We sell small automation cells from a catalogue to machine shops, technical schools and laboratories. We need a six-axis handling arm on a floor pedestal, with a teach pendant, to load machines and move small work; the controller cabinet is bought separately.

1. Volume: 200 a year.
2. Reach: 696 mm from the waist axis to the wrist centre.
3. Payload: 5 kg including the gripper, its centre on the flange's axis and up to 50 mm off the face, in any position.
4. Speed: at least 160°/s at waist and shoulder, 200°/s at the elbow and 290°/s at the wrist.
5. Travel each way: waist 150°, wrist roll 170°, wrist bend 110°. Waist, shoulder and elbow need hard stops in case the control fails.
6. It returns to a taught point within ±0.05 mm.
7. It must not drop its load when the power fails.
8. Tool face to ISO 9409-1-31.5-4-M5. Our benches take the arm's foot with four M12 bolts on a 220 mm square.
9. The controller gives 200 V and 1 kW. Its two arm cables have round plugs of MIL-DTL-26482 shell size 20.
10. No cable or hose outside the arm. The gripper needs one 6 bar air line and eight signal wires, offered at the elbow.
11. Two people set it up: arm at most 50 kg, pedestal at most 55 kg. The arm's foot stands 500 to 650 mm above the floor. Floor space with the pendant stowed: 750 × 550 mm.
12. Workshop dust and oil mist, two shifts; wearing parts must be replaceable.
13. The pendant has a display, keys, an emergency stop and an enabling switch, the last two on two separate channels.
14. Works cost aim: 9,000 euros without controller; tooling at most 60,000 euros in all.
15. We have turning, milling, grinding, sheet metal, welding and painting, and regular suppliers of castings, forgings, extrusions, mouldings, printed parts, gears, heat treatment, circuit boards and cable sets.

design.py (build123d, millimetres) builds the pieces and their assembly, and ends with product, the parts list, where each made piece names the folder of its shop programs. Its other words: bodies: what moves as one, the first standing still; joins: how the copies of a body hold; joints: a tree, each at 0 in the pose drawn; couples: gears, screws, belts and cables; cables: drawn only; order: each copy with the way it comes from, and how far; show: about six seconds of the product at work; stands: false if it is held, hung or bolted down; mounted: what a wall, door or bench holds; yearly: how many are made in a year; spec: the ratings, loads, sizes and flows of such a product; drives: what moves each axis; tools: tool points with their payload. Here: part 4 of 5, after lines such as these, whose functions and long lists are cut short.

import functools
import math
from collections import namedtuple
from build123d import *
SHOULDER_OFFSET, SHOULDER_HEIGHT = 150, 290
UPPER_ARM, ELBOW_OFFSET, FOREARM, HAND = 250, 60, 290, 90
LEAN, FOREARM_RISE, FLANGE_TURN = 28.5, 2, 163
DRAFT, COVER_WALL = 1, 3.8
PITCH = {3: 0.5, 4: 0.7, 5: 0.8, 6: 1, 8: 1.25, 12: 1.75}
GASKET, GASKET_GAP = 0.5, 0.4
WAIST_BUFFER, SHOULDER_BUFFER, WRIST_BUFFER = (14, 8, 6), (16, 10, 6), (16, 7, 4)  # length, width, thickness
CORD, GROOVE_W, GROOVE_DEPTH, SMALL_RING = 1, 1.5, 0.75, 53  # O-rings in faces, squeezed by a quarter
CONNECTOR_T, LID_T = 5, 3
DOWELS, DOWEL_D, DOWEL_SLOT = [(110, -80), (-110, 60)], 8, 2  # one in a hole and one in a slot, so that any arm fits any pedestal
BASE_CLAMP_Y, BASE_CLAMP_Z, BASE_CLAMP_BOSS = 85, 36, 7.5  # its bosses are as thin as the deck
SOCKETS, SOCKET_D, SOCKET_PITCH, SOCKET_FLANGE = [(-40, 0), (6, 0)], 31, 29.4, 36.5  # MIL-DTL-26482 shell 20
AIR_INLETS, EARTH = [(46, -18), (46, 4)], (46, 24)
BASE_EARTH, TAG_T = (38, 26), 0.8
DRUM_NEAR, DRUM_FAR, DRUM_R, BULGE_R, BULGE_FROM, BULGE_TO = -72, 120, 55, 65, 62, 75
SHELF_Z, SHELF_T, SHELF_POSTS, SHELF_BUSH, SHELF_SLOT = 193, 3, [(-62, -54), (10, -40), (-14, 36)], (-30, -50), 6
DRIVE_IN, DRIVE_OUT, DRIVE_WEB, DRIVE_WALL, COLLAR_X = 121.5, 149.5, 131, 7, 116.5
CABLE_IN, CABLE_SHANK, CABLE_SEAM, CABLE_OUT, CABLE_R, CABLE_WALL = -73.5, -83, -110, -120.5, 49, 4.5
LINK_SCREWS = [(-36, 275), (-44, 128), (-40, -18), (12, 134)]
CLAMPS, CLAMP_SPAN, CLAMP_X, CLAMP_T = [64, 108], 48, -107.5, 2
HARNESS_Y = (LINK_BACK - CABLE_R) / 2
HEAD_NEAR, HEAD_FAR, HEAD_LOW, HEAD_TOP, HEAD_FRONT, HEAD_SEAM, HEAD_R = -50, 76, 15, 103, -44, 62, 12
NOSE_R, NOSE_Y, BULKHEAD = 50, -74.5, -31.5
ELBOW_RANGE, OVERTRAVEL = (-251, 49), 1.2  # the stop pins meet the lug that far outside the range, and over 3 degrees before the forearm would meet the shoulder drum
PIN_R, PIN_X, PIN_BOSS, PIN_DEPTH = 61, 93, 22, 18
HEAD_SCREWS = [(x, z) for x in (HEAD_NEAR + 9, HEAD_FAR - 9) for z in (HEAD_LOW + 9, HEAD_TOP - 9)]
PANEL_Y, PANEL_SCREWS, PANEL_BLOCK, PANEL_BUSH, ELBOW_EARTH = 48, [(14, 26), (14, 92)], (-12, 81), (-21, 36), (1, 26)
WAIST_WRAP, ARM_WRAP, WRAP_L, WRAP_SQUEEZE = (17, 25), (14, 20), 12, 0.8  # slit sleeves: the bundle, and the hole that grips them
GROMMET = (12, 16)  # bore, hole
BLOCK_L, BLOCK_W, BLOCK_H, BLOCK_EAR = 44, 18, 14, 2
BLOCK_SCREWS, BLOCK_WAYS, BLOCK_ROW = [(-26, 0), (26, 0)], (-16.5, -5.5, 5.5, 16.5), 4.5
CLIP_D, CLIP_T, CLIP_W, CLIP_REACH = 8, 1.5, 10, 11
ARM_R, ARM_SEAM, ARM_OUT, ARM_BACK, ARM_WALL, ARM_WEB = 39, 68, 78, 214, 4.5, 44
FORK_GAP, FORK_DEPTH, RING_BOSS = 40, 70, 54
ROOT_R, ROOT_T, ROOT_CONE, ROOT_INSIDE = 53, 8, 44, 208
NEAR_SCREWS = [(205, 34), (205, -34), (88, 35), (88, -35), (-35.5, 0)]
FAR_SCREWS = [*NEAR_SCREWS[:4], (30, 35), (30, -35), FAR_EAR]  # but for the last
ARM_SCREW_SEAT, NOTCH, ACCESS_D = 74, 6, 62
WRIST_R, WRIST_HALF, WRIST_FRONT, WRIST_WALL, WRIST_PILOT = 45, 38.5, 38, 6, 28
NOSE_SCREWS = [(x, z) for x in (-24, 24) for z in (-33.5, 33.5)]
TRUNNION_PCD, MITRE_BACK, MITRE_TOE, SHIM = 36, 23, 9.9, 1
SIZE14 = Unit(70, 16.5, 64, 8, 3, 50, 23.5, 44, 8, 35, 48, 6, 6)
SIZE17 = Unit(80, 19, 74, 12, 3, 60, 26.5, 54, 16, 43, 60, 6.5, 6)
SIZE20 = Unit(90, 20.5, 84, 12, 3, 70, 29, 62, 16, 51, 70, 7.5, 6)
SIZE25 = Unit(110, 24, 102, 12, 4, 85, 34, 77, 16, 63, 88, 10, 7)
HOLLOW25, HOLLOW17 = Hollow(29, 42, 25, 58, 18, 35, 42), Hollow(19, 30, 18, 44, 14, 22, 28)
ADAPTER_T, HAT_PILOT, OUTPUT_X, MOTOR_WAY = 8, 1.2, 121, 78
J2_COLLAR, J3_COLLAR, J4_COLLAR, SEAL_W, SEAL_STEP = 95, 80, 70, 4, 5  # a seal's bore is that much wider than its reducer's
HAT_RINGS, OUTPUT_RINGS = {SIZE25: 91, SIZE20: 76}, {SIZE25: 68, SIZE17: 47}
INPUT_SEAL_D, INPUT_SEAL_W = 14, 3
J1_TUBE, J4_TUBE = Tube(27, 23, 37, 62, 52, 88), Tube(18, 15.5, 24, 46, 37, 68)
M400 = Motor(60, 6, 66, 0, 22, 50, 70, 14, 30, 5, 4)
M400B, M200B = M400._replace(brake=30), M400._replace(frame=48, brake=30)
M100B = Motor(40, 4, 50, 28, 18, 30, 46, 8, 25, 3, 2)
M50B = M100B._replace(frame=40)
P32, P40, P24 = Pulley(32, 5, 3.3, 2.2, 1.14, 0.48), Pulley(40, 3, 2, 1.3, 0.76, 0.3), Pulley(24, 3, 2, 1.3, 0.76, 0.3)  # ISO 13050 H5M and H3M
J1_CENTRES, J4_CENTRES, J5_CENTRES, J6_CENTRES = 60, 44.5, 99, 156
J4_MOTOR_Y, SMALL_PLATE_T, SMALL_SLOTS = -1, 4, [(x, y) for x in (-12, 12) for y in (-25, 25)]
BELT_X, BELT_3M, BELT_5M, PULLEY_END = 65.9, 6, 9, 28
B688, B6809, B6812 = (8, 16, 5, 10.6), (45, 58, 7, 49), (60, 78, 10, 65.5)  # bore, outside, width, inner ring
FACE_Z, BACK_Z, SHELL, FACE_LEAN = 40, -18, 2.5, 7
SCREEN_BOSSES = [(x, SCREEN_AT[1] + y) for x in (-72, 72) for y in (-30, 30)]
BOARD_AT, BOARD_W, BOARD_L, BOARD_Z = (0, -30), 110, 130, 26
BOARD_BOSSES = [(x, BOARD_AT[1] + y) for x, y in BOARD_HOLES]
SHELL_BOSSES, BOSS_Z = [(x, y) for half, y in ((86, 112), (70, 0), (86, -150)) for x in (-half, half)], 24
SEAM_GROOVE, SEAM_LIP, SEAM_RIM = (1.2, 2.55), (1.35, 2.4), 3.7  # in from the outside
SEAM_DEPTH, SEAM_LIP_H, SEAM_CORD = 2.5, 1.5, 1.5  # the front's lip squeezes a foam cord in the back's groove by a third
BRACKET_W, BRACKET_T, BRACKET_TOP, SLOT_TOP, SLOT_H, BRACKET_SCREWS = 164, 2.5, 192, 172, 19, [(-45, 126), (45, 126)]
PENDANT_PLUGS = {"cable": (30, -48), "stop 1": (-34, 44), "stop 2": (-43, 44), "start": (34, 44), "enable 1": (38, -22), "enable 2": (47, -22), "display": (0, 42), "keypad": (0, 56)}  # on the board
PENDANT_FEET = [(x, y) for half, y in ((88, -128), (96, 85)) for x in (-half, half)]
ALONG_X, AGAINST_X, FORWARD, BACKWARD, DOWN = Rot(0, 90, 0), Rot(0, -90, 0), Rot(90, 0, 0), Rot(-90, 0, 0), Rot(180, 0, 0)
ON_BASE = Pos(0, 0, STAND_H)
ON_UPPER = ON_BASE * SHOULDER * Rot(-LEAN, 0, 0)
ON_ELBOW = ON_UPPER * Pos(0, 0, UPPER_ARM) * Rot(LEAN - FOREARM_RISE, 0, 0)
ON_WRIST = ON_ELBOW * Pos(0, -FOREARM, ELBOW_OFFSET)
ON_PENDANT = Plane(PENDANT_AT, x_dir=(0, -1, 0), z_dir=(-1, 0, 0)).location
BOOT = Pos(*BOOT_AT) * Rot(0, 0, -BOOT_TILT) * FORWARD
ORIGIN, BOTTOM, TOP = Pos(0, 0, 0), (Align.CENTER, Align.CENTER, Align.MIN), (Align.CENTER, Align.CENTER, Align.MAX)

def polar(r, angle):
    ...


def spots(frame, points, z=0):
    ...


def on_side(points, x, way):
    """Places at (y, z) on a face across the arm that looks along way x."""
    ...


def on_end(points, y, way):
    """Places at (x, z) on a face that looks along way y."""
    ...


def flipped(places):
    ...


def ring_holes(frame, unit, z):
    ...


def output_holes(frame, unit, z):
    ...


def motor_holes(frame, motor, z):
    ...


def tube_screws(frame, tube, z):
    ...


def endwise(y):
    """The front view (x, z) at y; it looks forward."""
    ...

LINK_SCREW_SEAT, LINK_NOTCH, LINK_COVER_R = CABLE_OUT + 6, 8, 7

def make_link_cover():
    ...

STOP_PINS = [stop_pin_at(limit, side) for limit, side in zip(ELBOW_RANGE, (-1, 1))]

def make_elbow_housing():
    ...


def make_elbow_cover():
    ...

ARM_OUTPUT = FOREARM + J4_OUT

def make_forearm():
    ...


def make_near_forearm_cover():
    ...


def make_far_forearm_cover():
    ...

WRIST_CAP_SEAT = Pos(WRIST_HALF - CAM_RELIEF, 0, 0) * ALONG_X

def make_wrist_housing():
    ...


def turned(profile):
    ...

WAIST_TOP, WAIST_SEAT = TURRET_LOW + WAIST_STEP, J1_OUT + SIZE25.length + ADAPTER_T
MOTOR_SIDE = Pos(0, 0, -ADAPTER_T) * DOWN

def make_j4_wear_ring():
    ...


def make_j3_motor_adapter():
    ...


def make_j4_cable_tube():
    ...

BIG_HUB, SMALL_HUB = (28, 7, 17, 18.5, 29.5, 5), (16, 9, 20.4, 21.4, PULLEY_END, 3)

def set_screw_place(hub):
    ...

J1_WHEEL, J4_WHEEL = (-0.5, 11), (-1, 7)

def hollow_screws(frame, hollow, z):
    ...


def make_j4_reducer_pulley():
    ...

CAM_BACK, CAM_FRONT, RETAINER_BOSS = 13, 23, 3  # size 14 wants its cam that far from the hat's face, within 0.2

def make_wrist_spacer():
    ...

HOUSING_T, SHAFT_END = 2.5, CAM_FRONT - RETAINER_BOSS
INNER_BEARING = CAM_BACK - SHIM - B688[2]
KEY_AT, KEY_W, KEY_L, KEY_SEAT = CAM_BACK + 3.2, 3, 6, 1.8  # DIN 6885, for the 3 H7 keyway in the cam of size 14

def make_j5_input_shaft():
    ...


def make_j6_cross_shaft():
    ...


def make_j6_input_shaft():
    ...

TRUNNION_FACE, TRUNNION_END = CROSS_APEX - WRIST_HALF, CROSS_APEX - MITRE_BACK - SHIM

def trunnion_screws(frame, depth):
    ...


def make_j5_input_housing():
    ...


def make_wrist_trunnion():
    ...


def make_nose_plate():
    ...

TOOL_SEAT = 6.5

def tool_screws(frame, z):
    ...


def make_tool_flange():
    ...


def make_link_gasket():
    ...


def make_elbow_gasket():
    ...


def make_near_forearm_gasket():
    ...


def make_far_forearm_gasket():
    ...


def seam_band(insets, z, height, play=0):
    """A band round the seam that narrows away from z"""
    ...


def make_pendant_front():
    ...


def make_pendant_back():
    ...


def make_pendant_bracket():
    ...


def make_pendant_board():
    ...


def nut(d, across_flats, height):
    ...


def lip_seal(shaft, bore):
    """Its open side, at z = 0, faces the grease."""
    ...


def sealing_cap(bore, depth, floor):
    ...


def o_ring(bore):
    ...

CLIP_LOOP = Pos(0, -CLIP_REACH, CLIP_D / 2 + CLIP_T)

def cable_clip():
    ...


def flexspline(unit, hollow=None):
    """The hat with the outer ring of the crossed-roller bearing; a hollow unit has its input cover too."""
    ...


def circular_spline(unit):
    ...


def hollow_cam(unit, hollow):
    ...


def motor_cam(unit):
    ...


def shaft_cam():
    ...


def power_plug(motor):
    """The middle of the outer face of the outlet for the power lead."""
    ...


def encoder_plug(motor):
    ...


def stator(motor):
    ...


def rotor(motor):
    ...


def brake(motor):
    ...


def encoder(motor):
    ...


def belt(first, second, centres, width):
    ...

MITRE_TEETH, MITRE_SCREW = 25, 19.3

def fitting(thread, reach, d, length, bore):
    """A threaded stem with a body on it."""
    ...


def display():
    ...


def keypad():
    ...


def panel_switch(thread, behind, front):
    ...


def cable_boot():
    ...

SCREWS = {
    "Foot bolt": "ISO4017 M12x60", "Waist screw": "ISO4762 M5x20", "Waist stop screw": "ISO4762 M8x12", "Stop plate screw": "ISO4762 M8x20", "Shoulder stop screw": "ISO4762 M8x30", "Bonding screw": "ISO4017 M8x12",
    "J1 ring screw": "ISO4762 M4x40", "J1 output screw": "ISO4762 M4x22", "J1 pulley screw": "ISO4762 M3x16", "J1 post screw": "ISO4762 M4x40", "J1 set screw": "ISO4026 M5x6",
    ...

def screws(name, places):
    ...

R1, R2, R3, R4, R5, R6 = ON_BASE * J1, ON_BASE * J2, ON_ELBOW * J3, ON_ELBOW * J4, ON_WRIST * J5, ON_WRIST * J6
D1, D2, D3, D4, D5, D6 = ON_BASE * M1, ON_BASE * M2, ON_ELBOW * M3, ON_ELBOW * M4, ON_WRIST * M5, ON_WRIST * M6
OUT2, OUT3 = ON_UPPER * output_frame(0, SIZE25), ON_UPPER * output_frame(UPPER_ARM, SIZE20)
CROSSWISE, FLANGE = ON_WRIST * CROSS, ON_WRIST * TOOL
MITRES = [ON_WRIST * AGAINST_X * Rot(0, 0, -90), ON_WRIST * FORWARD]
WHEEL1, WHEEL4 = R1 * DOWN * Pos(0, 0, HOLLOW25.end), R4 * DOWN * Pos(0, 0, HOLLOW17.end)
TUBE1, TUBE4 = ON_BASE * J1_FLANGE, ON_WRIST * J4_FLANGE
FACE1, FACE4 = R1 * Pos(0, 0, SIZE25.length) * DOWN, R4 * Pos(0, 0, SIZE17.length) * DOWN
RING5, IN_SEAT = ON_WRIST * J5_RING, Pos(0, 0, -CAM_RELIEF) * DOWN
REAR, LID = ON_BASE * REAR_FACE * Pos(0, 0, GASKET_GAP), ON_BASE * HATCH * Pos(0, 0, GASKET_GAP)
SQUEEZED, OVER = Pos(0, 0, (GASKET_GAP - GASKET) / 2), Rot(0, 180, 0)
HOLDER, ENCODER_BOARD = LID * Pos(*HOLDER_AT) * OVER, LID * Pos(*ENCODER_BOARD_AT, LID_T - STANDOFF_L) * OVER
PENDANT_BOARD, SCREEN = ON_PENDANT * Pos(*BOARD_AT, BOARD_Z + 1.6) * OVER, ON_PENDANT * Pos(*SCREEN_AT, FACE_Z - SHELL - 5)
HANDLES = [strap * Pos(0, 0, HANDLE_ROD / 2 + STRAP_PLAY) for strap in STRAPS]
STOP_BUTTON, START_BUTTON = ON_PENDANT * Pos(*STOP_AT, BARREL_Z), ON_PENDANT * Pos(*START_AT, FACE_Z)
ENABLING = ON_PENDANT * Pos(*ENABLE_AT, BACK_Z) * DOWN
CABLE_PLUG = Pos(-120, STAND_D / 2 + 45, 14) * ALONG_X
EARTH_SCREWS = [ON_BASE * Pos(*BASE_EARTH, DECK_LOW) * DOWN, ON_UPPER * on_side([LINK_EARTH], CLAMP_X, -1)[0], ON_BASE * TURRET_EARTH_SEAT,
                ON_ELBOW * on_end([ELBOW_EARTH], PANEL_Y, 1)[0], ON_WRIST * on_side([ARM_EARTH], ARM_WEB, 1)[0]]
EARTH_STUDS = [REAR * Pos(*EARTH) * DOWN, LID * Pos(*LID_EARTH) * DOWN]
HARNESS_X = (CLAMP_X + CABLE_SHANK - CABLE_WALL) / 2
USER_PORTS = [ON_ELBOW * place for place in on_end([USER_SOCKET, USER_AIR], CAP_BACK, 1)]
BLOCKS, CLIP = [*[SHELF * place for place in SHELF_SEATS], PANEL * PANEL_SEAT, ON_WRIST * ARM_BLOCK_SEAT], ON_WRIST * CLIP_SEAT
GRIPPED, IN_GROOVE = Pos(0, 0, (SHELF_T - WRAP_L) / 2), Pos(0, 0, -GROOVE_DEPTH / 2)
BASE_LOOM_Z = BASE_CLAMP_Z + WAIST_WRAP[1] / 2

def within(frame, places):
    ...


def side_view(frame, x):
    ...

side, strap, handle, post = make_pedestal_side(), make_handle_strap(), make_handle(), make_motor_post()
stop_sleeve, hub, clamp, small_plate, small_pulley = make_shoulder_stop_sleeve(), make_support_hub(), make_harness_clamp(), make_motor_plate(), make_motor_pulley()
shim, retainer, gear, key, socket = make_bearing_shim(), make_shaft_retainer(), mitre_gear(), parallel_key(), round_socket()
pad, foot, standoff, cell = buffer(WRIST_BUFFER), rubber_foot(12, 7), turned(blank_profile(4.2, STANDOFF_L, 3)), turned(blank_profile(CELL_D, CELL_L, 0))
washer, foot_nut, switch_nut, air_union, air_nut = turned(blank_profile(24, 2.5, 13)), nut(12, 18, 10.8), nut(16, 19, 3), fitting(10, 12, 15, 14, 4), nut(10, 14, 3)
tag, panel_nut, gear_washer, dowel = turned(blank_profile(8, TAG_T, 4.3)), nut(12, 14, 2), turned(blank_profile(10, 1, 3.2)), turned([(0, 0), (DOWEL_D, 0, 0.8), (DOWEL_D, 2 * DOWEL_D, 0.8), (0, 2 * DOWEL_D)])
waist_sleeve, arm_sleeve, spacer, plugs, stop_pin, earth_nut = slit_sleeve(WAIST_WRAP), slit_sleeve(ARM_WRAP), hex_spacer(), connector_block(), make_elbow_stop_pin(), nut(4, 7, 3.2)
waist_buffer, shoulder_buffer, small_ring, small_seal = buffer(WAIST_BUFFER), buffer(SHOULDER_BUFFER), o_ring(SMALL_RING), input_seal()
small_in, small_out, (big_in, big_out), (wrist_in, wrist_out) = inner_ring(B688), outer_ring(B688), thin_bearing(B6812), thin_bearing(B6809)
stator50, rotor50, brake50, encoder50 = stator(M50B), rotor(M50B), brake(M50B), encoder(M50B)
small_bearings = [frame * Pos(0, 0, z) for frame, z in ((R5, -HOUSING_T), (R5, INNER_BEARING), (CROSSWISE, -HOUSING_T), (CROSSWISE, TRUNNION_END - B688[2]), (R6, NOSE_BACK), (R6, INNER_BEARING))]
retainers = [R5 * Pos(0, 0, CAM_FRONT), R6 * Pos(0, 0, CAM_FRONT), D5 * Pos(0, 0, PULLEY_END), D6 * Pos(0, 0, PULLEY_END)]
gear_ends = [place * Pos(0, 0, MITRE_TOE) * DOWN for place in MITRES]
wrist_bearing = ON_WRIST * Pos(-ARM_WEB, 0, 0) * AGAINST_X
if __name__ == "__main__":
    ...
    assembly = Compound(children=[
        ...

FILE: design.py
        CLIP * cable_clip(),  # Cable clip-1
        side_view(ON_UPPER, CABLE_SEAM - GASKET_GAP) * SQUEEZED * make_link_gasket(),  # Link gasket-1
        ON_UPPER * make_link_cover(),  # Link cover-1
        *screws("Link cover screw", within(ON_UPPER, on_side(LINK_SCREWS, LINK_SCREW_SEAT, -1))),  # Link cover screw

        ON_ELBOW * make_elbow_housing(),  # Elbow housing-1
        *[place * stop_pin for place in within(ON_ELBOW, on_side(STOP_PINS, PIN_X, 1))],  # Elbow stop pin
        R3 * make_j3_motor_adapter(),  # J3 motor adapter-1
        D3 * stator(M200B),  # J3 motor stator-1
        D3 * rotor(M200B),  # J3 motor rotor-1
        D3 * brake(M200B),  # J3 brake-1
        D3 * encoder(M200B),  # J3 encoder-1
        R3 * flexspline(SIZE20),  # J3 flexspline-1
        R3 * Rot(0, 0, 90) * motor_cam(SIZE20),  # J3 wave generator-1
        OUT3 * circular_spline(SIZE20),  # J3 circular spline-1
        *screws("J3 ring screw", ring_holes(R3, SIZE20, SIZE20.ring)),  # J3 ring screw
        *screws("J3 output screw", output_holes(OUT3, SIZE20, DRIVE_WEB - OUTPUT_X)),  # J3 output screw
        ON_ELBOW * Pos(DRUM_FAR - SEAL_W, 0, 0) * ALONG_X * lip_seal(J3_COLLAR, SIZE20.outer + SEAL_STEP),  # J3 seal-1
        R3 * IN_GROOVE * o_ring(HAT_RINGS[SIZE20]),  # J3 O-ring-1

        R4 * flexspline(SIZE17, HOLLOW17),  # J4 flexspline-1
        R4 * hollow_cam(SIZE17, HOLLOW17),  # J4 wave generator-1
        R4 * circular_spline(SIZE17),  # J4 circular spline-1
        *screws("J4 ring screw", ring_holes(R4, SIZE17, SIZE17.ring)),  # J4 ring screw
        *screws("J4 output screw", output_holes(R4, SIZE17, ARM_OUTPUT - ROOT_INSIDE)),  # J4 output screw
        ON_ELBOW * Pos(0, NOSE_Y + SEAL_W, ELBOW_OFFSET) * FORWARD * lip_seal(J4_COLLAR, SIZE17.outer + SEAL_STEP),  # J4 seal-1
        WHEEL4 * make_j4_reducer_pulley(),  # J4 reducer pulley-1
        *screws("J4 pulley screw", hollow_screws(WHEEL4, HOLLOW17, J4_WHEEL[1])),  # J4 pulley screw
        WHEEL4 * Pos(0, 0, -0.3) * belt(P40, P24, J4_CENTRES, BELT_3M),  # J4 belt-1
        D4 * stator(M100B),  # J4 motor stator-1
        D4 * rotor(M100B),  # J4 motor rotor-1
        D4 * brake(M100B),  # J4 brake-1
        D4 * encoder(M100B),  # J4 encoder-1
        *[frame * small_plate for frame in (D4, D5, D6)],  # Motor plate
        *[frame * small_pulley for frame in (D4, D5, D6)],  # Motor pulley
        *screws("Pulley set screw", [frame * set_screw_place(SMALL_HUB) for frame in (D4, D5, D6)]),  # Pulley set screw
        *screws("Small motor screw", [place for frame in (D4, D5, D6) for place in flipped(motor_holes(frame, M50B, -M50B.flange))]),  # Small motor screw
        *screws("Motor plate screw", flipped(spots(D4, SMALL_SLOTS)) + spots(D5, SMALL_SLOTS, SMALL_PLATE_T) + spots(D6, SMALL_SLOTS, SMALL_PLATE_T)),  # Motor plate screw
        ON_ELBOW * endwise(HEAD_SEAM + GASKET_GAP).location * SQUEEZED * make_elbow_gasket(),  # Elbow gasket-1
        ON_ELBOW * make_elbow_cover(),  # Elbow cover-1
        *screws("Elbow cover screw", within(ON_ELBOW, on_end(HEAD_SCREWS, HEAD_SEAM + 8, 1))),  # Elbow cover screw
        USER_PORTS[0] * fitting(12, 8, 17, 13, 0),  # User socket-1
        USER_PORTS[0] * Pos(0, 0, -COVER_WALL - 2) * panel_nut,  # User socket nut-1
        USER_PORTS[1] * air_union,  # Air outlet-2

        ON_WRIST * make_forearm(),  # Forearm-1
        TUBE4 * make_j4_cable_tube(),  # J4 cable tube-1
        ON_WRIST * Pos(0, ARM_BACK, 0) * BACKWARD * make_j4_wear_ring(),  # J4 wear ring-1
        *screws("Tube screw", tube_screws(TUBE4, J4_TUBE, -3)),  # Tube screw
        FACE4 * IN_SEAT * lip_seal(HOLLOW17.track, HOLLOW17.seal),  # J4 shaft seal-1
        FACE4 * IN_GROOVE * o_ring(OUTPUT_RINGS[SIZE17]),  # J4 O-ring-1
        ON_WRIST * Pos(0, FORK_DEPTH, 0) * BACKWARD * sealing_cap(ACCESS_D, 5, 1.5),  # Forearm cap-1
        *[place * pad for place in within(ON_WRIST, on_end([(0, side * (ARM_R - WRIST_BUFFER[1] / 2)) for side in (-1, 1)], FORK_DEPTH, -1))],  # Stop pad
        *[frame * stator50 for frame in (D5, D6)],  # Wrist motor stator
        *[frame * rotor50 for frame in (D5, D6)],  # Wrist motor rotor
        *[frame * brake50 for frame in (D5, D6)],  # Wrist brake
        *[frame * encoder50 for frame in (D5, D6)],  # Wrist encoder
        side_view(ON_WRIST, BELT_X) * belt(P24, P24, J5_CENTRES, BELT_3M),  # J5 belt-1
        side_view(ON_WRIST, -BELT_X - BELT_3M) * belt(P24, P24, J6_CENTRES, BELT_3M),  # J6 belt-1
        side_view(ON_WRIST, -ARM_SEAM - GASKET_GAP) * SQUEEZED * make_near_forearm_gasket(),  # Near forearm gasket-1
        side_view(ON_WRIST, ARM_SEAM) * SQUEEZED * make_far_forearm_gasket(),  # Far forearm gasket-1
        ON_WRIST * make_near_forearm_cover(),  # Near forearm cover-1
        ON_WRIST * make_far_forearm_cover(),  # Far forearm cover-1
        *screws("Forearm cover screw", within(ON_WRIST, on_side(NEAR_SCREWS, -ARM_SCREW_SEAT, -1) + on_side(FAR_SCREWS, ARM_SCREW_SEAT, 1))),  # Forearm cover screw

        RING5 * flexspline(SIZE14),  # J5 flexspline-1
        R5 * shaft_cam(),  # J5 wave generator-1
        R5 * circular_spline(SIZE14),  # J5 circular spline-1
        *screws("J5 ring screw", flipped(ring_holes(RING5, SIZE14, -HOUSING_T))),  # J5 ring screw
        *screws("J5 output screw", output_holes(R5, SIZE14, WRIST_WALL)),  # J5 output screw
        RING5 * make_j5_input_housing(),  # J5 input housing-1
        R5 * make_j5_input_shaft(),  # J5 input shaft-1
        *[place * small_in for place in small_bearings],  # Input bearing inner ring
        *[place * small_out for place in small_bearings],  # Input bearing outer ring
        *[frame * Pos(0, 0, z - 0.5) * DOWN * small_seal for frame, z in ((R5, INNER_BEARING), (CROSSWISE, TRUNNION_END - B688[2]), (R6, INNER_BEARING))],  # Input seal
        *[place * IN_GROOVE * small_ring for place in (R2 * MOTOR_SIDE, R3 * MOTOR_SIDE, R5, R6, ON_WRIST * Pos(0, -WRIST_FRONT, 0) * FORWARD)],  # O-ring
        *[place * shim for place in (R5 * Pos(0, 0, CAM_BACK - SHIM), *within(MITRES[0], [Pos(0, 0, MITRE_BACK)]), MITRES[1] * Pos(0, 0, MITRE_BACK), R6 * Pos(0, 0, CAM_BACK - SHIM))],  # Bearing shim
        *[frame * key for frame in (R5, R6)],  # Cam key
        *[place * retainer for place in retainers],  # Shaft retainer
        *screws("Retainer screw", [place * Pos(0, 0, 0.8) for place in retainers]),  # Retainer screw

        ON_WRIST * make_wrist_housing(),  # Wrist housing-1
        ON_WRIST * WRIST_CAP_SEAT * DOWN * sealing_cap(WRIST_PILOT, 4, 1.5),  # Wrist cap-1
        wrist_bearing * wrist_in,  # Wrist bearing inner ring-1
        wrist_bearing * wrist_out,  # Wrist bearing outer ring-1
        ON_WRIST * Pos(-WRIST_HALF, 0, 0) * AGAINST_X * make_wrist_spacer(),  # Wrist spacer-1
        CROSSWISE * make_wrist_trunnion(),  # Wrist trunnion-1
        *screws("Trunnion screw", trunnion_screws(CROSSWISE, 4)),  # Trunnion screw
        CROSSWISE * Rot(0, 0, -90) * make_j6_cross_shaft(),  # J6 cross shaft-1
        *[place * gear for place in MITRES],  # Mitre gear
        *screws("Gear set screw", [place * Pos(9.5, 0, MITRE_SCREW) * ALONG_X for place in MITRES]),  # Gear set screw
        *[place * gear_washer for place in gear_ends],  # Gear washer
        *screws("Gear screw", [place * Pos(0, 0, 1) for place in gear_ends]),  # Gear screw
        R6 * make_nose_plate(),  # Nose plate-1
        *screws("Nose screw", spots(R6, NOSE_SCREWS)),  # Nose screw
        R6 * make_j6_input_shaft(),  # J6 input shaft-1
        R6 * flexspline(SIZE14),  # J6 flexspline-1
        R6 * shaft_cam(),  # J6 wave generator-1
        R6 * Rot(0, 0, FLANGE_TURN) * circular_spline(SIZE14),  # J6 circular spline-1
        *screws("J6 ring screw", ring_holes(R6, SIZE14, SIZE14.ring)),  # J6 ring screw
        FLANGE * make_tool_flange(),  # Tool flange-1
        *screws("J6 output screw", tool_screws(FLANGE, TOOL_SEAT)),  # J6 output screw

        ON_PENDANT * make_pendant_front(),  # Pendant front-1
        ON_PENDANT * make_pendant_back(),  # Pendant back-1
        ON_PENDANT * seam_band(SEAM_GROOVE, -SEAM_DEPTH, SEAM_CORD, 0.1),  # Pendant seal-1
        *screws("Shell screw", flipped(spots(ON_PENDANT, SHELL_BOSSES, BOSS_Z - SHELL))),  # Shell screw
        ON_PENDANT * Pos(0, 0, BACK_Z - BRACKET_T) * make_pendant_bracket(),  # Pendant bracket-1
        *screws("Bracket screw", flipped(spots(ON_PENDANT, BRACKET_SCREWS, BACK_Z - BRACKET_T))),  # Bracket screw
        *[place * foot for place in spots(ON_PENDANT, PENDANT_FEET, BACK_Z)],  # Pendant foot
        SCREEN * display(),  # Display-1
        *screws("Display screw", flipped(spots(ON_PENDANT, SCREEN_BOSSES, FACE_Z - SHELL - 6.6))),  # Display screw
        PENDANT_BOARD * make_pendant_board(),  # Pendant board-1
        *screws("Pendant board screw", flipped(spots(ON_PENDANT, BOARD_BOSSES, BOARD_Z))),  # Pendant board screw
        ON_PENDANT * Pos(0, 0, FACE_Z) * keypad(),  # Keypad-1
        STOP_BUTTON * panel_switch(16, 26, [(22, 0), (22, 2.5), (30, 2.5), (30, 7.5), (27, 10), (17, 12.5), (0, 13.5)]),  # Stop button-1
        START_BUTTON * panel_switch(12, 16, [(15, 0), (15, 2), (12, 2), (12, 5, 1), (0, 5)]),  # Start button-1
        ENABLING * panel_switch(16, 20, [(20, 0), (20, 2), (14, 2), (14, 5, 1), (0, 5)]),  # Enabling switch-1
        *[place * Pos(0, 0, -SHELL - 3) * switch_nut for place in (STOP_BUTTON, ENABLING)],  # Switch nut
        START_BUTTON * Pos(0, 0, -SHELL - 2) * panel_nut,  # Start button nut-1
        ON_PENDANT * BOOT * cable_boot(),  # Cable boot-1
        ON_PENDANT * BOOT * Pos(0, 0, -7.9) * nut(16, 19, 3),  # Cable boot nut-1
        CABLE_PLUG * turned([(0, 0), (14, 0), (22, 20), (22, 45), (28, 45), (28, 65, 1), (0, 65)]),  # Pendant plug-1
    ])


# ======================================================================== Product
def xyz(v):
    return [round(c, 4) + 0 for c in v]


def at(frame, x=0, y=0, z=0):
    return xyz((frame * Pos(x, y, z)).position)


def way(frame, x=0, y=0, z=1):
    return xyz(((frame * Pos(x, y, z)).position - frame.position).normalized())


def copies(name, first, last=None):
    """Copies 1 to first, or first to last."""
    return [f"{name}-{k}" for k in (range(1, first + 1) if last is None else range(first, last + 1))]


# ---- Pieces
WHITE, GREY, BRIGHT, ZINC, BLACK = "#e4e4e2 paint", "#cfd0d3 paint", "aluminium", "zinc steel", "black plastic"

MADE = {
    ("mild steel S235", GREY): ["Pedestal floor", "Pedestal wall", "Pedestal back", "Pedestal side", "Pedestal top", "Handle strap", "Handle", "Pendant hook"],
    ("cast iron", WHITE): ["Base"],
    ("aluminium A356", WHITE): ["Turret", "Drive link", "Cable link", "Link cover", "Elbow housing", "Elbow cover", "Forearm", "Near forearm cover", "Far forearm cover", "Wrist housing"],
    ("aluminium 5052-H32", WHITE): ["Connector plate", "Turret cover", "Drive link cover"],
    ("aluminium 5052-H32", BRIGHT): ["Turret harness panel", "Elbow harness panel"],
    ("aluminium 5052-H32", "#6b6663 paint"): ["Pendant bracket"],
    ("aluminium 6061-T6", BRIGHT): ["Waist plate", "J2 motor adapter", "J3 motor adapter", "J1 motor pulley", "Motor pulley", "J1 reducer pulley", "J4 reducer pulley", "Motor post", "J5 input housing", "Wrist trunnion", "Wrist spacer", "Support spacer"],
    ("aluminium 6061-T6", WHITE): ["Nose plate"],
    ("mild steel S235", ZINC): ["J1 motor plate", "Motor plate", "Harness clamp", "Waist stop", "Elbow stop pin"],
    ("steel C45", "blackened steel"): ["Support hub", "J5 input shaft", "J6 cross shaft", "J6 input shaft", "Shaft retainer", "Bearing shim"],
    ("steel C45", "steel"): ["J2 wear ring", "J3 wear ring", "J4 wear ring"],
    ("steel C45", WHITE): ["Shoulder stop sleeve"],
    ("stainless steel 303", "stainless steel"): ["Tool flange"],
    ("acetal (POM)", "white plastic"): ["J1 cable tube", "J4 cable tube"],
    ("rubber NBR", "black rubber"): ["Connector gasket", "Turret gasket", "Link gasket", "Elbow gasket", "Near forearm gasket", "Far forearm gasket"],
    ("ABS", "#8f867f plastic"): ["Pendant front", "Pendant back"],
    ("FR4", "green plastic"): ["Encoder board", "Pendant board"],
}
pieces = {name: {"folder": name.lower().replace(" ", "_"), "material": material, "finish": finish} for (material, finish), names in MADE.items() for name in names}
pieces.update({name: {"bought": size} for name, size in SCREWS.items()})
pieces.update({name: {"bought": size} for name, size in {
    "Foot washer": "ISO7089 M12", "Foot nut": "ISO4032 M12", "Earth nut": "ISO4032 M4", "Standoff": "STANDOFF M3x8", "Pendant foot": "FOOT 12x7",
    "Foot dowel": f"ISO2338 {DOWEL_D}x{2 * DOWEL_D}", "O-ring": f"ORING {SMALL_RING}x{CORD}", "J2 O-ring": f"ORING {HAT_RINGS[SIZE25]}x{CORD}", "J3 O-ring": f"ORING {HAT_RINGS[SIZE20]}x{CORD}",
    "J1 O-ring": f"ORING {OUTPUT_RINGS[SIZE25]}x{CORD}", "J4 O-ring": f"ORING {OUTPUT_RINGS[SIZE17]}x{CORD}"}.items()})
for name in ("Stop plate screw", "Waist stop screw", "Shoulder stop screw", "Link cover screw", "Elbow cover screw", "Forearm cover screw", "Nose screw", "J6 ring screw", "Plate screw with thread lock"):
    pieces[name]["finish"] = ZINC
for name in ("Foot bolt", "Foot washer", "Foot nut", "Bonding screw", "Blanking screw"):
    pieces[name]["finish"] = WHITE


def threads(places, d, length, male=False, pitch=None):
    return [{"male": male, "d": d, "pitch": pitch or PITCH[d], "from": at(place), "to": at(place, z=-length)} for place in places]


def buy(name, what, material, finish, grams, tapped=None):
    pieces[name] = {"bought": what, "material": material, "finish": finish, "grams": grams, **({"threads": tapped} if tapped else {})}


for axis, unit, size, ratio, hollow, grams in (("J1", SIZE25, 25, 100, HOLLOW25, 2070), ("J2", SIZE25, 25, 100, None, 1310), ("J3", SIZE20, 20, 100, None, 810),
                                               ("J4", SIZE17, 17, 50, HOLLOW17, 1000), ("J5", SIZE14, 14, 80, None, 410), ("J6", SIZE14, 14, 50, None, 410)):
    what = f"strain wave reducer size {size} {ratio}:1, {'hollow shaft' if hollow else 'hat type'}, with sealed crossed-roller bearing" + (" and Oldham hub" if unit in HAT_RINGS and not hollow else "")
    buy(f"{axis} flexspline", what, "steel", "steel", round((0.56 if hollow else 0.5) * grams))
    buy(f"{axis} circular spline", what, "steel", "steel", round((0.24 if hollow else 0.36) * grams), threads(output_holes(ORIGIN, unit, -unit.plain), unit.screw, unit.thread))
    buy(f"{axis} wave generator", what, "steel", "steel", round((0.2 if hollow else 0.14) * grams), hollow and threads(hollow_screws(DOWN, hollow, hollow.end), 3, 8))

for axis, motor, watts, torque, grams in (("J1", M400, 400, 1.27, (740, 270, 0, 90)), ("J2", M400B, 400, 1.27, (760, 280, 470, 90)), ("J3", M200B, 200, 0.64, (540, 200, 470, 90)),
                                          ("J4", M100B, 100, 0.32, (340, 100, 210, 50)), ("Wrist", M50B, 50, 0.16, (230, 70, 200, 50))):
    what = f"AC servo motor 200 V {watts} W {torque} N m 3000 rpm (6000 peak), 17-bit absolute encoder, shaft oil seal, flying leads" + (f", 24 V brake {max(torque, 0.32)} N m" if motor.brake else "")
    buy(f"{axis} motor stator", what, "aluminium", "black paint", grams[0])
    buy(f"{axis} motor rotor", what, "steel", "steel", grams[1], threads([Pos(0, 0, motor.out)], 5 if motor.shaft > 8 else 3, 12))
    if motor.brake:
        buy(f"{axis} brake", what, "steel", "black paint", grams[2])
    buy(f"{axis} encoder", what, "PBT-GF30", "#a82420 plastic", grams[3])

for name, size, grams in (("Support", "6812-2RS 60x78x10", 106), ("Wrist", "6809-2RS 45x58x7", 40), ("Input", "688-2RS C3 8x16x5", 4)):
    buy(f"{name} bearing inner ring", f"ball bearing {size}", "bearing steel 100Cr6", "steel", round(0.4 * grams))
    buy(f"{name} bearing outer ring", f"ball bearing {size}", "bearing steel 100Cr6", "steel", round(0.6 * grams))
for axis, shaft, unit in (("J2", J2_COLLAR, SIZE25), ("J3", J3_COLLAR, SIZE20), ("J4", J4_COLLAR, SIZE17)):
    buy(f"{axis} seal", f"lip seal {shaft}x{unit.outer + SEAL_STEP}x{SEAL_W} NBR", "rubber NBR", "black rubber", round(shaft / 8))
for axis, hollow in (("J1", HOLLOW25), ("J4", HOLLOW17)):
    buy(f"{axis} shaft seal", f"lip seal {hollow.track}x{hollow.seal}x{SEAL_W} NBR", "rubber NBR", "black rubber", round(hollow.track / 12))
for axis, size, grams in (("J1", "280-5M-9", 10), ("J4", "186-3M-6", 3), ("J5", "270-3M-6", 4), ("J6", "384-3M-6", 6)):
    buy(f"{axis} belt", f"timing belt HTD {size}", "rubber CR", "black rubber", grams)
buy("Mitre gear", "mitre gear module 1, 25 teeth, bore 8, case-hardened", "case-hardening steel 16MnCr5", "blackened steel", 27, threads([Pos(10, 0, MITRE_SCREW) * ALONG_X], 4, 6))
buy("Cam key", f"parallel key DIN 6885 A {KEY_W}x{KEY_W}x{KEY_L}", "steel C45", "steel", 0.4)
buy("Input seal", f"lip seal {B688[0]}x{INPUT_SEAL_D}x{INPUT_SEAL_W} NBR", "rubber NBR", "black rubber", 0.5)
buy("Gear washer", "washer 3.2x10x1, hardened", "steel", "blackened steel", 0.6)
for name, (bore, hole), grams in (("Waist", WAIST_WRAP, 4.4), ("Arm", ARM_WRAP, 2.8)):
    buy(f"{name} sleeve", f"slit rubber cable sleeve for a {bore} mm bundle in a {hole} mm hole, {WRAP_L} long", "rubber CR", "black rubber", grams)
for name, (length, width, thickness), grams in (("Waist buffer", WAIST_BUFFER, 0.8), ("Shoulder buffer", SHOULDER_BUFFER, 1.2), ("Stop pad", WRIST_BUFFER, 0.5)):
    buy(name, f"polyurethane buffer pad {length}x{width}x{thickness}, 90 Shore A", "TPU", "#d8d8d6 plastic", grams)
buy("Grommet", f"slit open grommet {GROMMET[0]} x {GROMMET[1]} for {SHELF_T} mm sheet", "rubber CR", "black rubber", 1)
buy("Cable clip", f"P-clip for an {CLIP_D} mm bundle, M3", "PA6", BLACK, 1)
buy("Pendant seal", f"EPDM foam cord {SEAM_CORD} mm, 1.2 m, its ends bonded", "foam", "black rubber", 1)
buy("Panel spacer", f"hexagon spacer M5x{SHELF_Z - WAIST_TOP}, male and female", "steel", ZINC, 28, threads([ORIGIN], 5, 8, True) + threads([Pos(0, 0, SHELF_Z - WAIST_TOP)], 5, 10))
buy("Connector block", "junction block with four linked pairs of latching plugs 10x8, 6 pins and screen, 250 V 8.5 A, each keyed differently", "PBT-GF30 V0", BLACK, 17)
buy("Earth tag", "crimp ring terminal M4, toothed, tinned", "copper", "steel", 0.25)
buy("Forearm cap", "sealing cap 62x5 NBR", "rubber NBR", "#d8d8d6 plastic", 12)
buy("Wrist cap", f"sealing cap {WRIST_PILOT}x4 NBR", "rubber NBR", "black rubber", 3)
buy("Power socket", "round flange socket shell 20, 41 pins, 250 V 7.5 A, keyed", "aluminium", "#4b5040 paint", 55)
buy("Signal socket", "round flange socket shell 20, 27 pins, 60 V 3 A, keyed", "aluminium", "#4b5040 paint", 50)
buy("Air inlet", "push-in bulkhead union M10x1 for 4 mm tube", "brass", "chrome", 16, threads([ORIGIN], 10, 12, True, 1))
buy("Air outlet", "push-in bulkhead union M10x1 for 4 mm tube", "brass", WHITE, 16, threads([ORIGIN], 10, 12, True, 1))
buy("Air nut", "panel nut M10x1", "brass", "chrome", 2, threads([Pos(0, 0, 3)], 10, 3, False, 1))
buy("User socket nut", "panel nut M12x1", "brass", "chrome", 1, threads([Pos(0, 0, 2)], 12, 2, False, 1))
buy("Blanking plug", "blanking plug for a 4 mm push-in fitting", "acetal (POM)", "#c8c8c6 plastic", 1)
buy("Breather", "breather vent M6", "brass", WHITE, 14, threads([ORIGIN], 6, 6, True))
buy("User socket", "panel socket M12, 8 pins, 30 V 2 A, keyed", "brass", "chrome", 15, threads([ORIGIN], 12, 8, True, 1))
buy("Cell holder", "cell holder 2 x AA with three leads", "PP", BLACK, 9)
buy("Cell", "lithium primary cell ER14505 3.6 V 2.4 Ah", "steel", "#6a3d8f plastic", 18)
buy("Display", "monochrome LCD module 5.7 inch 5 V 0.5 W, with its own -18 V bias converter", "glass", "#4f5738 plastic", 110)
buy("Keypad", "membrane keypad, 58 keys, self-adhesive, with flat tail", "PET", "#9a8a45 plastic", 45)
buy("Stop button", "emergency stop button 16 mm, latching, 2 NC, 24 V 1 A", "PA6", "#d3161c plastic", 20, threads([ORIGIN], 16, 10, True, 1))
buy("Start button", "push button 12 mm, 1 NO, 24 V 1 A", "PA6", "#2f9e4f plastic", 5, threads([ORIGIN], 12, 10, True, 1))
buy("Enabling switch", "three-position enabling switch 16 mm, 2 channels, 24 V 1 A", "PA6", BLACK, 12, threads([ORIGIN], 16, 10, True, 1))
buy("Switch nut", "panel nut M16x1", "PA6", BLACK, 1, threads([Pos(0, 0, 3)], 16, 3, False, 1))
buy("Start button nut", "panel nut M12x1", "brass", "chrome", 1, threads([Pos(0, 0, 2)], 12, 2, False, 1))
buy("Cable boot", "cable gland M16x1.5 with bend guard, for 5 to 10 mm cable", "PA6", "#6f6863 plastic", 10, threads([ORIGIN], 16, 8, True, 1.5))
buy("Cable boot nut", "lock nut M16x1.5", "brass", "chrome", 3, threads([Pos(0, 0, 3)], 16, 3, False, 1.5))
buy("Pendant plug", "round cable plug, 14 pins, 60 V 3 A, keyed", "aluminium", "#4b5040 paint", 60)

# ---- Bodies
PEDESTAL = ["Pedestal floor-1", "Pedestal wall-1", "Pedestal back-1", *copies("Pedestal side", 2), "Pedestal top-1", "Base-1"]
bodies = {
    "pedestal": PEDESTAL,
    "near handle": ["Handle-1"],
    "far handle": ["Handle-2"],
    "turret": ["Turret-1", "Waist plate-1", "J1 flexspline-1", *copies("J1 ring screw", SIZE25.count), *copies("Waist screw", 12), "Waist stop screw-1", "J1 belt-1",
               *copies("Motor post", 4), *copies("J1 post screw", 4), "J1 motor plate-1", "J1 motor stator-1", "J1 encoder-1", *copies("Motor screw", 8),
               "Air outlet-1", "Blanking plug-1", "Breather-1", "Turret gasket-1", "Turret cover-1", *copies("Plate screw with thread lock", 7, 12), *copies("Standoff", 4), "Encoder board-1",
               *copies("Board screw", 4), "Cell holder-1", *copies("Holder screw", 2), *copies("Cell", 2),
               "J2 motor adapter-1", "J2 motor stator-1", "J2 brake-1", "J2 encoder-1", "J2 flexspline-1", *copies("J2 ring screw", SIZE25.count), "J2 seal-1",
               "J2 O-ring-1", "O-ring-1", "Support hub-1", "Support spacer-1", *copies("Hub screw", 6), "Support bearing inner ring-1", *copies("Shoulder buffer", 2),
               *copies("Panel spacer", 3), *copies("Spacer screw", 3), "Turret harness panel-1", "Waist sleeve-2", "Arm sleeve-3", *copies("Connector block", 2), *copies("Panel screw", 4),
               "Earth tag-3", "Earth screw-3", "Earth tag-7", "Earth stud-2", "Earth nut-2"],
    "J1 input": ["J1 wave generator-1", "J1 reducer pulley-1", *copies("J1 pulley screw", 4)],
    "J1 rotor": ["J1 motor rotor-1", "J1 motor pulley-1", "J1 set screw-1"],
    "J2 rotor": ["J2 motor rotor-1", "J2 wave generator-1", "Cam screw with thread lock-1"],
    "upper arm": ["Drive link-1", "J2 circular spline-1", "J3 circular spline-1", *copies("J2 output screw", SIZE25.out_count), *copies("J3 output screw", SIZE20.out_count),
                  "Drive link cover-1", *copies("Plate screw with thread lock", 13, 15), *copies("Shoulder stop sleeve", 2), *copies("Shoulder stop screw", 2),
                  "J2 wear ring-1", "J3 wear ring-1", *copies("Grease plug", 4), "Blanking screw-1",
                  "Cable link-1", *copies("Support bearing outer ring", 2), "Earth tag-2", "Earth screw-2", *copies("Arm sleeve", 2), *copies("Harness clamp", 2), *copies("Clamp screw", 4),
                  "Link gasket-1", "Link cover-1", *copies("Link cover screw", 4)],
    "elbow": ["Elbow housing-1", "J3 motor adapter-1", "J3 motor stator-1", "J3 brake-1", "J3 encoder-1", *copies("Motor screw", 9, 12), "J3 flexspline-1", *copies("J3 ring screw", SIZE20.count),
              "J3 seal-1", "Support hub-2", *copies("Hub screw", 7, 12), "Support bearing inner ring-2", "J4 flexspline-1", *copies("J4 ring screw", SIZE17.count), "J4 seal-1", "J4 belt-1", "J4 motor stator-1", "J4 brake-1", "J4 encoder-1",
              "Motor plate-1", *copies("Small motor screw", 2), *copies("Motor plate screw", 4), "Elbow gasket-1", "Elbow cover-1", *copies("Elbow cover screw", 4), "User socket-1", "User socket nut-1", "Air outlet-2", "Air nut-3",
              "J3 O-ring-1", "O-ring-2", "Blanking screw-2", "Elbow harness panel-1", "Grommet-1", "Arm sleeve-4", "Connector block-3", *copies("Panel screw", 5, 6), *copies("Panel screw", 9, 10),
              "Earth tag-4", "Earth screw-4", *copies("Elbow stop pin", 2)],
    "J3 rotor": ["J3 motor rotor-1", "J3 wave generator-1", "Cam screw with thread lock-2"],
    "J4 input": ["J4 wave generator-1", "J4 reducer pulley-1", *copies("J4 pulley screw", 4)],
    "J4 rotor": ["J4 motor rotor-1", "Motor pulley-1", "Pulley set screw-1"],
    "forearm": ["Forearm-1", "J4 circular spline-1", *copies("J4 output screw", SIZE17.out_count), "J4 cable tube-1", "J4 wear ring-1", *copies("Tube screw", 4, 6), "Forearm cap-1", *copies("Stop pad", 2),
                "J4 shaft seal-1", "J4 O-ring-1", *copies("Grease plug", 8, 9), "Connector block-4", *copies("Panel screw", 7, 8), "Cable clip-1", "Panel screw-11", "Earth tag-5", "Earth screw-5",
                *copies("Wrist motor stator", 2), *copies("Wrist brake", 2), *copies("Wrist encoder", 2), *copies("Motor plate", 2, 3), *copies("Small motor screw", 3, 6), *copies("Motor plate screw", 5, 12),
                "J5 belt-1", "J6 belt-1", "Near forearm gasket-1", "Far forearm gasket-1", "Near forearm cover-1", "Far forearm cover-1", *copies("Forearm cover screw", 12),
                "J5 flexspline-1", *copies("J5 ring screw", SIZE14.count), "J5 input housing-1", *copies("Input bearing outer ring", 2), "Input seal-1", "O-ring-3", "Wrist bearing outer ring-1"],
    "J5 input": ["J5 input shaft-1", "J5 wave generator-1", *copies("Input bearing inner ring", 2), "Bearing shim-1", "Cam key-1", "Shaft retainer-1", "Retainer screw-1"],
    "J5 rotor": ["Wrist motor rotor-1", "Motor pulley-2", "Pulley set screw-2", "Shaft retainer-3", "Retainer screw-3"],
    "J6 rotor": ["Wrist motor rotor-2", "Motor pulley-3", "Pulley set screw-3", "Shaft retainer-4", "Retainer screw-4"],
    "wrist": ["Wrist housing-1", "Wrist cap-1", "J5 circular spline-1", *copies("J5 output screw", SIZE14.out_count), "Wrist trunnion-1", *copies("Trunnion screw", 4), "Wrist bearing inner ring-1", "Wrist spacer-1",
              *copies("Input bearing outer ring", 3, 6), *copies("Input seal", 2, 3), *copies("O-ring", 4, 5), "Grease plug-5", "Nose plate-1", *copies("Nose screw", 4), "J6 flexspline-1", *copies("J6 ring screw", SIZE14.count)],
    "J6 cross shaft": ["J6 cross shaft-1", *copies("Input bearing inner ring", 3, 4), "Bearing shim-2", "Mitre gear-1", "Gear set screw-1", "Gear washer-1", "Gear screw-1"],
    "J6 input": ["J6 input shaft-1", "J6 wave generator-1", *copies("Input bearing inner ring", 5, 6), *copies("Bearing shim", 3, 4), "Mitre gear-2", "Gear set screw-2", "Gear washer-2", "Gear screw-2", "Cam key-2", "Shaft retainer-2", "Retainer screw-2"],
    "flange": ["Tool flange-1", "J6 circular spline-1", *copies("J6 output screw", SIZE14.out_count)],
}


def joined(how, host, *guests):
    return [[guest, host, how] for guest in guests]


SHEETS = ["Pedestal wall-1", "Pedestal back-1", *copies("Pedestal side", 2)]
joins = [
    # MIG fillet welds; those on the outside are dressed flush
    *joined("weld", "Pedestal floor-1", *SHEETS), *joined("weld", "Pedestal top-1", *SHEETS), *joined("weld", SHEETS[0], *SHEETS[2:]), *joined("weld", SHEETS[1], *SHEETS[2:]),
    *joined("weld", "Pedestal side-1", "Handle strap-1", "Pendant hook-1"), *joined("weld", "Pedestal side-2", "Handle strap-2"),
    # Bonded buffers and wear rings; stop pins in retaining compound, which heat lets go; self-adhesive feet and keypad
    *joined("glue", "Waist stop-1", *copies("Waist buffer", 2)), *joined("glue", "Turret-1", *copies("Shoulder buffer", 2)), *joined("glue", "Elbow housing-1", *copies("Elbow stop pin", 2)),
    *joined("glue", "Drive link-1", "J2 wear ring-1", "J3 wear ring-1"), *joined("glue", "Forearm-1", *copies("Stop pad", 2), "J4 wear ring-1"),
    *joined("glue", "Pendant back-1", *copies("Pendant foot", 4)), *joined("glue", "Pendant front-1", "Keypad-1"),
    # Bearings, seals and inserts; the pressed outer rings get retaining compound as well
    *joined("press", "Turret-1", "J2 seal-1"), *joined("press", "Elbow housing-1", "J3 seal-1", "J4 seal-1"), *joined("press", "Cable link-1", *copies("Support bearing outer ring", 2)),
    *joined("press", "Base-1", "J1 shaft seal-1"), *joined("press", "Wrist housing-1", "Wrist cap-1"),
    *joined("press", "Forearm-1", "Forearm cap-1", "J4 shaft seal-1"), *joined("press", "Wrist trunnion-1", "Wrist bearing inner ring-1", "Input seal-2"),
    *joined("press", "J5 input housing-1", "Input seal-1"), *joined("press", "Nose plate-1", "Input seal-3"), *joined("press", "Pedestal top-1", *copies("Foot dowel", 2)),
    *joined("press", "J5 input shaft-1", *copies("Input bearing inner ring", 2)), *joined("press", "J6 cross shaft-1", *copies("Input bearing inner ring", 3, 4)),
    *joined("press", "J6 input shaft-1", *copies("Input bearing inner ring", 5, 6)),
    *joined("press", "Turret cover-1", *copies("Standoff", 4)),  # they clinch themselves into the sheet
    *joined("press", "Air outlet-1", "Blanking plug-1"),  # the union's collet bites the plug
    *joined("press", "Turret harness panel-1", "Waist sleeve-2", "Arm sleeve-3"), *joined("press", "Elbow harness panel-1", "Arm sleeve-4"),
    *joined("snap", "Elbow harness panel-1", "Grommet-1"), *joined("snap", "Cell holder-1", *copies("Cell", 2)),
    *joined("rests", "Pendant hook-1", "Pendant bracket-1"),
]


# ---- Joints and drives
def hinge(name, on, moves, frame, **words):
    return {"name": name, "type": "hinge", "on": on, "moves": moves, "at": at(frame), "axis": way(frame), **words}


def spindle(body, on, frame):
    return hinge(body, on, body, frame)


def geared(body, axis, ratio, moved="circular spline"):
    return {"follows": body, "drive": axis, "ratio": ratio, "between": [f"{axis} wave generator-1", f"{axis} {moved}-1"], "unit": True}


def belted(axis, drive, small, large):
    return {"follows": f"{axis} rotor", "drive": drive, "between": [small, large], "belt": f"{axis} belt-1"}


def drive(axis, motor, copy, rated, peak, speed, **words):
    return {"joint": axis, "by": [f"{motor} motor stator-{copy}", f"{motor} motor rotor-{copy}"], "rated": rated, "peak": peak, "speed": speed, "brake": axis != "J1", **words}


joints = [
    hinge("J1", "pedestal", "turret", ON_BASE, range=[-170, 170]),
    hinge("J2", "turret", "upper arm", R2, range=[LEAN - 45, LEAN + 150]),
    hinge("J3", "upper arm", "elbow", R3, range=list(ELBOW_RANGE)),  # the controller also limits J2 and J3 against each other and the pedestal
    hinge("J4", "elbow", "forearm", R4, range=[-190, 190]),
    hinge("J5", "forearm", "wrist", ON_WRIST * ALONG_X, range=[-125, 125]),
    hinge("J6", "wrist", "flange", R6, range=[-360, 360]),
    spindle("J1 input", "turret", R1), spindle("J1 rotor", "turret", D1), spindle("J2 rotor", "turret", D2), spindle("J3 rotor", "elbow", D3),
    spindle("J4 input", "elbow", R4), spindle("J4 rotor", "elbow", D4), spindle("J5 input", "forearm", R5), spindle("J5 rotor", "forearm", D5),
    spindle("J6 input", "wrist", R6), spindle("J6 cross shaft", "wrist", MITRES[0]), spindle("J6 rotor", "forearm", D6),
    *[hinge(body, "pedestal", body, place * AGAINST_X, slack=True, holds_by="hand") for body, place in zip(("near handle", "far handle"), HANDLES)],
]
couples = [
    geared("J1 input", "J1", 101, "flexspline"), belted("J1", "J1 input", "J1 motor pulley-1", "J1 reducer pulley-1"),
    geared("J2 rotor", "J2", 101),
    geared("J3 rotor", "J3", -101, "flexspline"),
    geared("J4 input", "J4", 51), belted("J4", "J4 input", "Motor pulley-1", "J4 reducer pulley-1"),
    geared("J5 input", "J5", -81), belted("J5", "J5 input", "Motor pulley-2", "J5 input shaft-1"),
    geared("J6 input", "J6", 51), {"follows": "J6 cross shaft", "drive": "J6 input", "ratio": -1, "between": copies("Mitre gear", 2)},
    belted("J6", "J6 cross shaft", "Motor pulley-3", "J6 cross shaft-1"),  # this motor also turns with J5, one to one
]
# Load chart: 5 kg with its centre up to 55 mm off the flange's face, 3.5 kg up to 100 mm, 2.5 kg up to 170 mm (7.8 N m at J5).
# The controller holds J2 to 150 N m while J1 turns, which keeps the tilt on the waist's bearing under its 258 N m.
drives = [  # the ratings are those of the reducers, of the high-torque series at J2, or less where the motor gives less
    drive("J1", "J1", 1, 67, 157, 180), drive("J2", "J2", 1, 87, 204, 180), drive("J3", "J3", 1, 40, 82, 225),
    drive("J4", "J4", 1, 16, 34, 400), drive("J5", "Wrist", 1, 7.8, 23, 330), drive("J6", "Wrist", 2, 5.2, 16, 480, **{"with": "J5"}),
]


# ---- Harness
def point(body, frame, place, heading):
    return [body, at(frame, *place), way(frame, *heading)]


def eased(points, most):
    """A line through those points in pairs of arcs, with a straight between them where their tangents would be longer than `most`."""
    line = [points[0]]
    for (first, start, out), (second, end, into) in zip(points, points[1:]):
        start, out, span, into = Vector(start), Vector(out), Vector(end) - Vector(start), Vector(into)
        along = span.dot(out + into)
        tangent = min(most, span.dot(span) / (along + math.sqrt(along ** 2 + max(0, 2 - 2 * out.dot(into)) * span.dot(span))))
        middle = (span - (out + into) * tangent).normalized()
        for body, foot, a, b in ((first, start, out, middle), (second, start + span - (middle + into) * tangent, middle, into)):
            half = (a + b).normalized()
            steps = [(foot, a), (foot + (a + half) * (tangent * a.dot(half) / (1 + a.dot(half))), half), (foot + (a + b) * tangent, b)]
            for place, heading in steps[::1 if a.dot(b) < 0.8 else 2] if a.dot(b) < 0.995 else []:
                if min((place - Vector(line[-1][1])).length, (place - Vector(end)).length) > 3:
                    line.append([body, xyz(place), xyz(heading)])
        line.append([second, end, xyz(into)])
    return line


def loom(names, pitch, points):
    """The leads of a bundle, side by side along its middle line: five in a ring, or nine round three."""
    rings = [(0.85, 5)] if len(names) == 5 else [(0.58, 3), (1.55, 9)]
    slots = [polar(r * pitch, 360 * k / count) for r, count in rings for k in range(count)]
    lines, side = {name: [] for name in names}, Vector(1, 0, 0)
    for body, middle, heading in eased(points, 8 * pitch):
        up = Vector(heading).cross(side).normalized()
        side = up.cross(Vector(heading))
        for name, (u, v) in zip(names, slots):
            lines[name].append([body, xyz(Vector(middle) + side * u + up * v), heading])
    return lines


def over(start, end, rise):
    """The top of a loop between two points that look opposite ways, that far beyond the farther of them."""
    out, span = Vector(start[2]), Vector(end[1]) - Vector(start[1])
    sideways = span - out * span.dot(out)
    return [start[0], xyz(Vector(start[1]) + sideways / 2 + out * (max(0, span.dot(out)) + rise)), xyz(sideways.normalized())]


def rear_pin(place, x=0, y=0, depth=20):
    return point("pedestal", REAR, (place[0] + x, place[1] + y, CONNECTOR_T - depth), (0, 0, -1))


def board_pin(place):
    return point("turret", ENCODER_BOARD, (*place, 1.6), (0, 0, 1))


def pendant_pin(name, y=0):
    return point("pedestal", PENDANT_BOARD, (PENDANT_PLUGS[name][0], PENDANT_PLUGS[name][1] + y, 1.6), (0, 0, -1))


def plugged(body, frame, plug, heading):
    """A cable's end on a motor's plug, which it meets along that heading."""
    return point(body, frame, plug - Vector(2.5, 0, 0) - Vector(heading[0] * 2.5, heading[1] * 6, heading[2] * 5), heading)


def in_turret(place, heading):
    return point("turret", ON_BASE, place, heading)


def in_link(place, heading):
    return point("upper arm", ON_UPPER, place, heading)


def in_elbow(place, heading):
    return point("elbow", ON_ELBOW, place, heading)


def in_forearm(place, heading):
    return point("forearm", ON_WRIST, place, heading)


def in_base(place, heading):
    return point("pedestal", ON_BASE, place, heading)


def in_pendant(place, heading):
    return point("pedestal", ON_PENDANT, place, heading)


def on_block(k, name, row):
    """A lead's end on a connector block: the supply comes down into row 1, and the load leaves row -1."""
    return point(("turret", "turret", "elbow", "forearm")[k], BLOCKS[k], (BLOCK_WAYS[PLUGGED[k].index(name)], row * BLOCK_ROW, BLOCK_H), (0, 0, -row))


def on_tag(k, angle, side):
    """A lead's end on an earth tag, which it leaves (side 1) or comes to (side -1) at that angle."""
    body = ("pedestal", "upper arm", "turret", "elbow", "forearm", "pedestal", "turret")[k]
    return point(body, (EARTH_SCREWS + EARTH_STUDS)[k], (*polar(3.8, angle), TAG_T), (*polar(side, angle), 0.6 * side))


# The harness is in three finished parts, which meet in the connector blocks: base to turret, turret to elbow and forearm, and the motors' own leads, which never flex.
# The first two are of loose, greased, finely stranded ETFE cores in braid, rated for 180 degrees in 300 mm. Between their grips they lie free for
#   460 mm at J1, 280 at J2, 255 at J3 and 320 at J4. Their plugs pass the tubes one after the other: the last, beside four leads, needs a 14.2 bore.
PLUGGED = [["P1", "P3", "user A", "user B"], ["P2", "P4", "P5", "P6"], ["P3", "E3", "P4", "E4"], ["P5", "E5", "P6", "E6"]]
THICKNESS = {"P1": 4, "P2": 4, "P3": 3.5, "trunk": 5, "air A": 4, "air B": 4, "user A": 2.5, "user B": 2.5, "earth": 2.5}
LEAD_D, MOTOR_LEAD_D = 3, 4
WAIST_LOOM = loom(["trunk", "P5", "P6", "P1", "earth", "P2", "user A", "air A", "user B", "air B", "P4", "P3"], 4.1, [
    in_base((0, 128, 44), (0, -1, 0)), *[in_base((0, BASE_CLAMP_Y + y, BASE_LOOM_Z), (0, -1, 0)) for y in (6, -6)], in_base((-42, 40, 25), (-1, -0.7, -0.2)),
    in_base((-78, -25, 22), (0, -1, 0)), in_base((-39, -74, 22), (1, 0, 0)), in_base((0, -28, 22), (0, 1, 0)), in_base((0, 0, 50), (0, 0, 1)),
    in_turret((0, 0, 150), (0, 0, 1)), in_turret((0, 0, SHELF_Z + 9), (0, 0, 1))])
ARM_LOOM = loom(["P5", "P6", "E5", "E6", "user A", "air A", "user B", "E3", "P3", "earth", "P4", "E4"], 3.2, [
    *[in_turret((*SHELF_BUSH, SHELF_Z + z), (0, 0, -1)) for z in (9, -6)], in_turret((-30, -69, 168), (0, -1, 0)), in_turret((-30, -88, 187), (0, 0, 1)),
    in_turret((-47, -122, 270), (-0.2, -0.75, 0.62)), in_turret((-72, -SHOULDER_OFFSET, SHOULDER_HEIGHT), (-1, 0, 0)), in_link((HARNESS_X, -3, 24), (0, -0.25, 1)),
    *[in_link((HARNESS_X, HARNESS_Y, z + end * WRAP_L / 2), (0, 0, 1)) for z in CLAMPS for end in (-1, 1)], in_link((HARNESS_X, -2, UPPER_ARM - 24), (0, 0.15, 1)),
    in_elbow((-72, 0, 0), (1, 0, 0)), in_elbow((-53, -2, 0), (1, -0.1, 0)), in_elbow((-31, 0, 20), (0.3, 0.3, 0.9)), *[in_elbow((PANEL_BUSH[0], PANEL_Y + y, PANEL_BUSH[1]), (0, 1, 0)) for y in (-6, 8)]])
WRIST_LOOM = loom(["P5", "E5", "P6", "E6", "earth"], 2.9, [
    in_elbow((0, PANEL_Y + 26, ELBOW_OFFSET), (0, -1, 0)), in_elbow((0, -12, ELBOW_OFFSET), (0, -1, 0)), in_forearm((0, ROOT_INSIDE - 2, 0), (0, -1, 0)),
    in_forearm((15, 191, 2), (1, 0, 0.25)), in_forearm((34, 191, 8), (1, 0, 0.35)), *[point("forearm", CLIP * CLIP_LOOP, (x, 0, 0), (-1, 0, 0)) for x in (31, -CLIP_W / 2)]])
ENTRY = {
    **{f"P{k + 1}": rear_pin(SOCKETS[0], *polar(8, 60 * k)) for k in range(6)},
    "trunk": rear_pin(SOCKETS[1], -4), "user A": rear_pin(SOCKETS[1], 6, 3), "user B": rear_pin(SOCKETS[1], 6, -3), "air A": rear_pin(AIR_INLETS[0], depth=12), "air B": rear_pin(AIR_INLETS[1], depth=12),
}
MOTOR_LEADS = {  # from a block, or from the encoder board
    "P1": [in_turret((-18, 40, 227), (1, 0.3, 0)), plugged("turret", D1, power_plug(M400), (0, 1, 0))],
    "P2": [in_turret((-52, 6, 238), (0.3, -1, 0)), in_turret((0, -78, 244), (0.5, -0.8, 0.2)), plugged("turret", D2, power_plug(M400B), (0, 1, 0))],
    "P3": [in_elbow((-30, 79, 71), (-0.1, 0, -1)), in_elbow((-31.5, 58, 57), (0, -1, 0)), in_elbow((-33, 24, 24), (0.1, -0.1, -1)), in_elbow((-10, 39.5, 0), (1, 0.1, 0)), plugged("elbow", D3, power_plug(M200B), (0, 0, 1))],
    "P4": [in_elbow((7, 79, 73), (1, 0, -1)), plugged("elbow", D4, power_plug(M100B), (0, 0, 1))],
    "P5": [in_forearm((71, 178, -17), (0, 1, 0.2)), in_forearm((48, 198, -13), (-1, 0, 0)), in_forearm((16, 176, -27), (-0.2, -1, 0)), in_forearm((14, 140, -26), (0, -1, 0)), plugged("forearm", D5, power_plug(M50B), (0, 1, 0))],
    "P6": [in_forearm((71.5, 176, -20), (0, 1, 0.8)), in_forearm((50, 189, -6), (-1, 0, 0)), plugged("forearm", D6, power_plug(M50B), (0, 0, 1))],
    "E1": [in_turret((-36, 52, 218), (0.6, 0.6, -0.3)), in_turret((20, 48, 226), (1, -0.2, 0.1)), plugged("turret", D1, encoder_plug(M400), (0, 1, 0))],
    "E2": [in_turret((-62, 36, 236), (-0.7, 0.3, -0.6)), in_turret((-76, 0, 218), (0, -1, 0)), in_turret((-28, -88, 246), (0.3, -0.8, 0.5)), plugged("turret", D2, encoder_plug(M400B), (0, 1, 0))],
    "E3": [in_elbow((-26, 78, 74), (-0.6, 0, -0.8)), in_elbow((-35, 58, 62), (0, -1, 0)), in_elbow((-38, 20, 28), (0, 0, -1)), in_elbow((-28, 30, 4), (0.8, 0.3, -0.4)), plugged("elbow", D3, encoder_plug(M200B), (0, 0, 1))],
    "E4": [plugged("elbow", D4, encoder_plug(M100B), (0, 1, 0))],
    "E5": [in_forearm((71.5, 168, -24.5), (0, 1, 0.3)), in_forearm((48, 194, -15), (-1, 0, 0)), in_forearm((-10, 174, -27), (-0.7, -0.7, 0)), in_forearm((-31, 138, -26), (-0.2, -1, 0)), plugged("forearm", D5, encoder_plug(M50B), (0, 1, 0))],
    "E6": [in_forearm((71.5, 186, -15), (0, 0.6, 0.8)), in_forearm((49, 196, -1), (-1, 0, 0)), plugged("forearm", D6, encoder_plug(M50B), (-1, 0, 0))],
}


def cable(d, finish, *through):
    return {"d": d, "finish": finish, "through": list(through)}
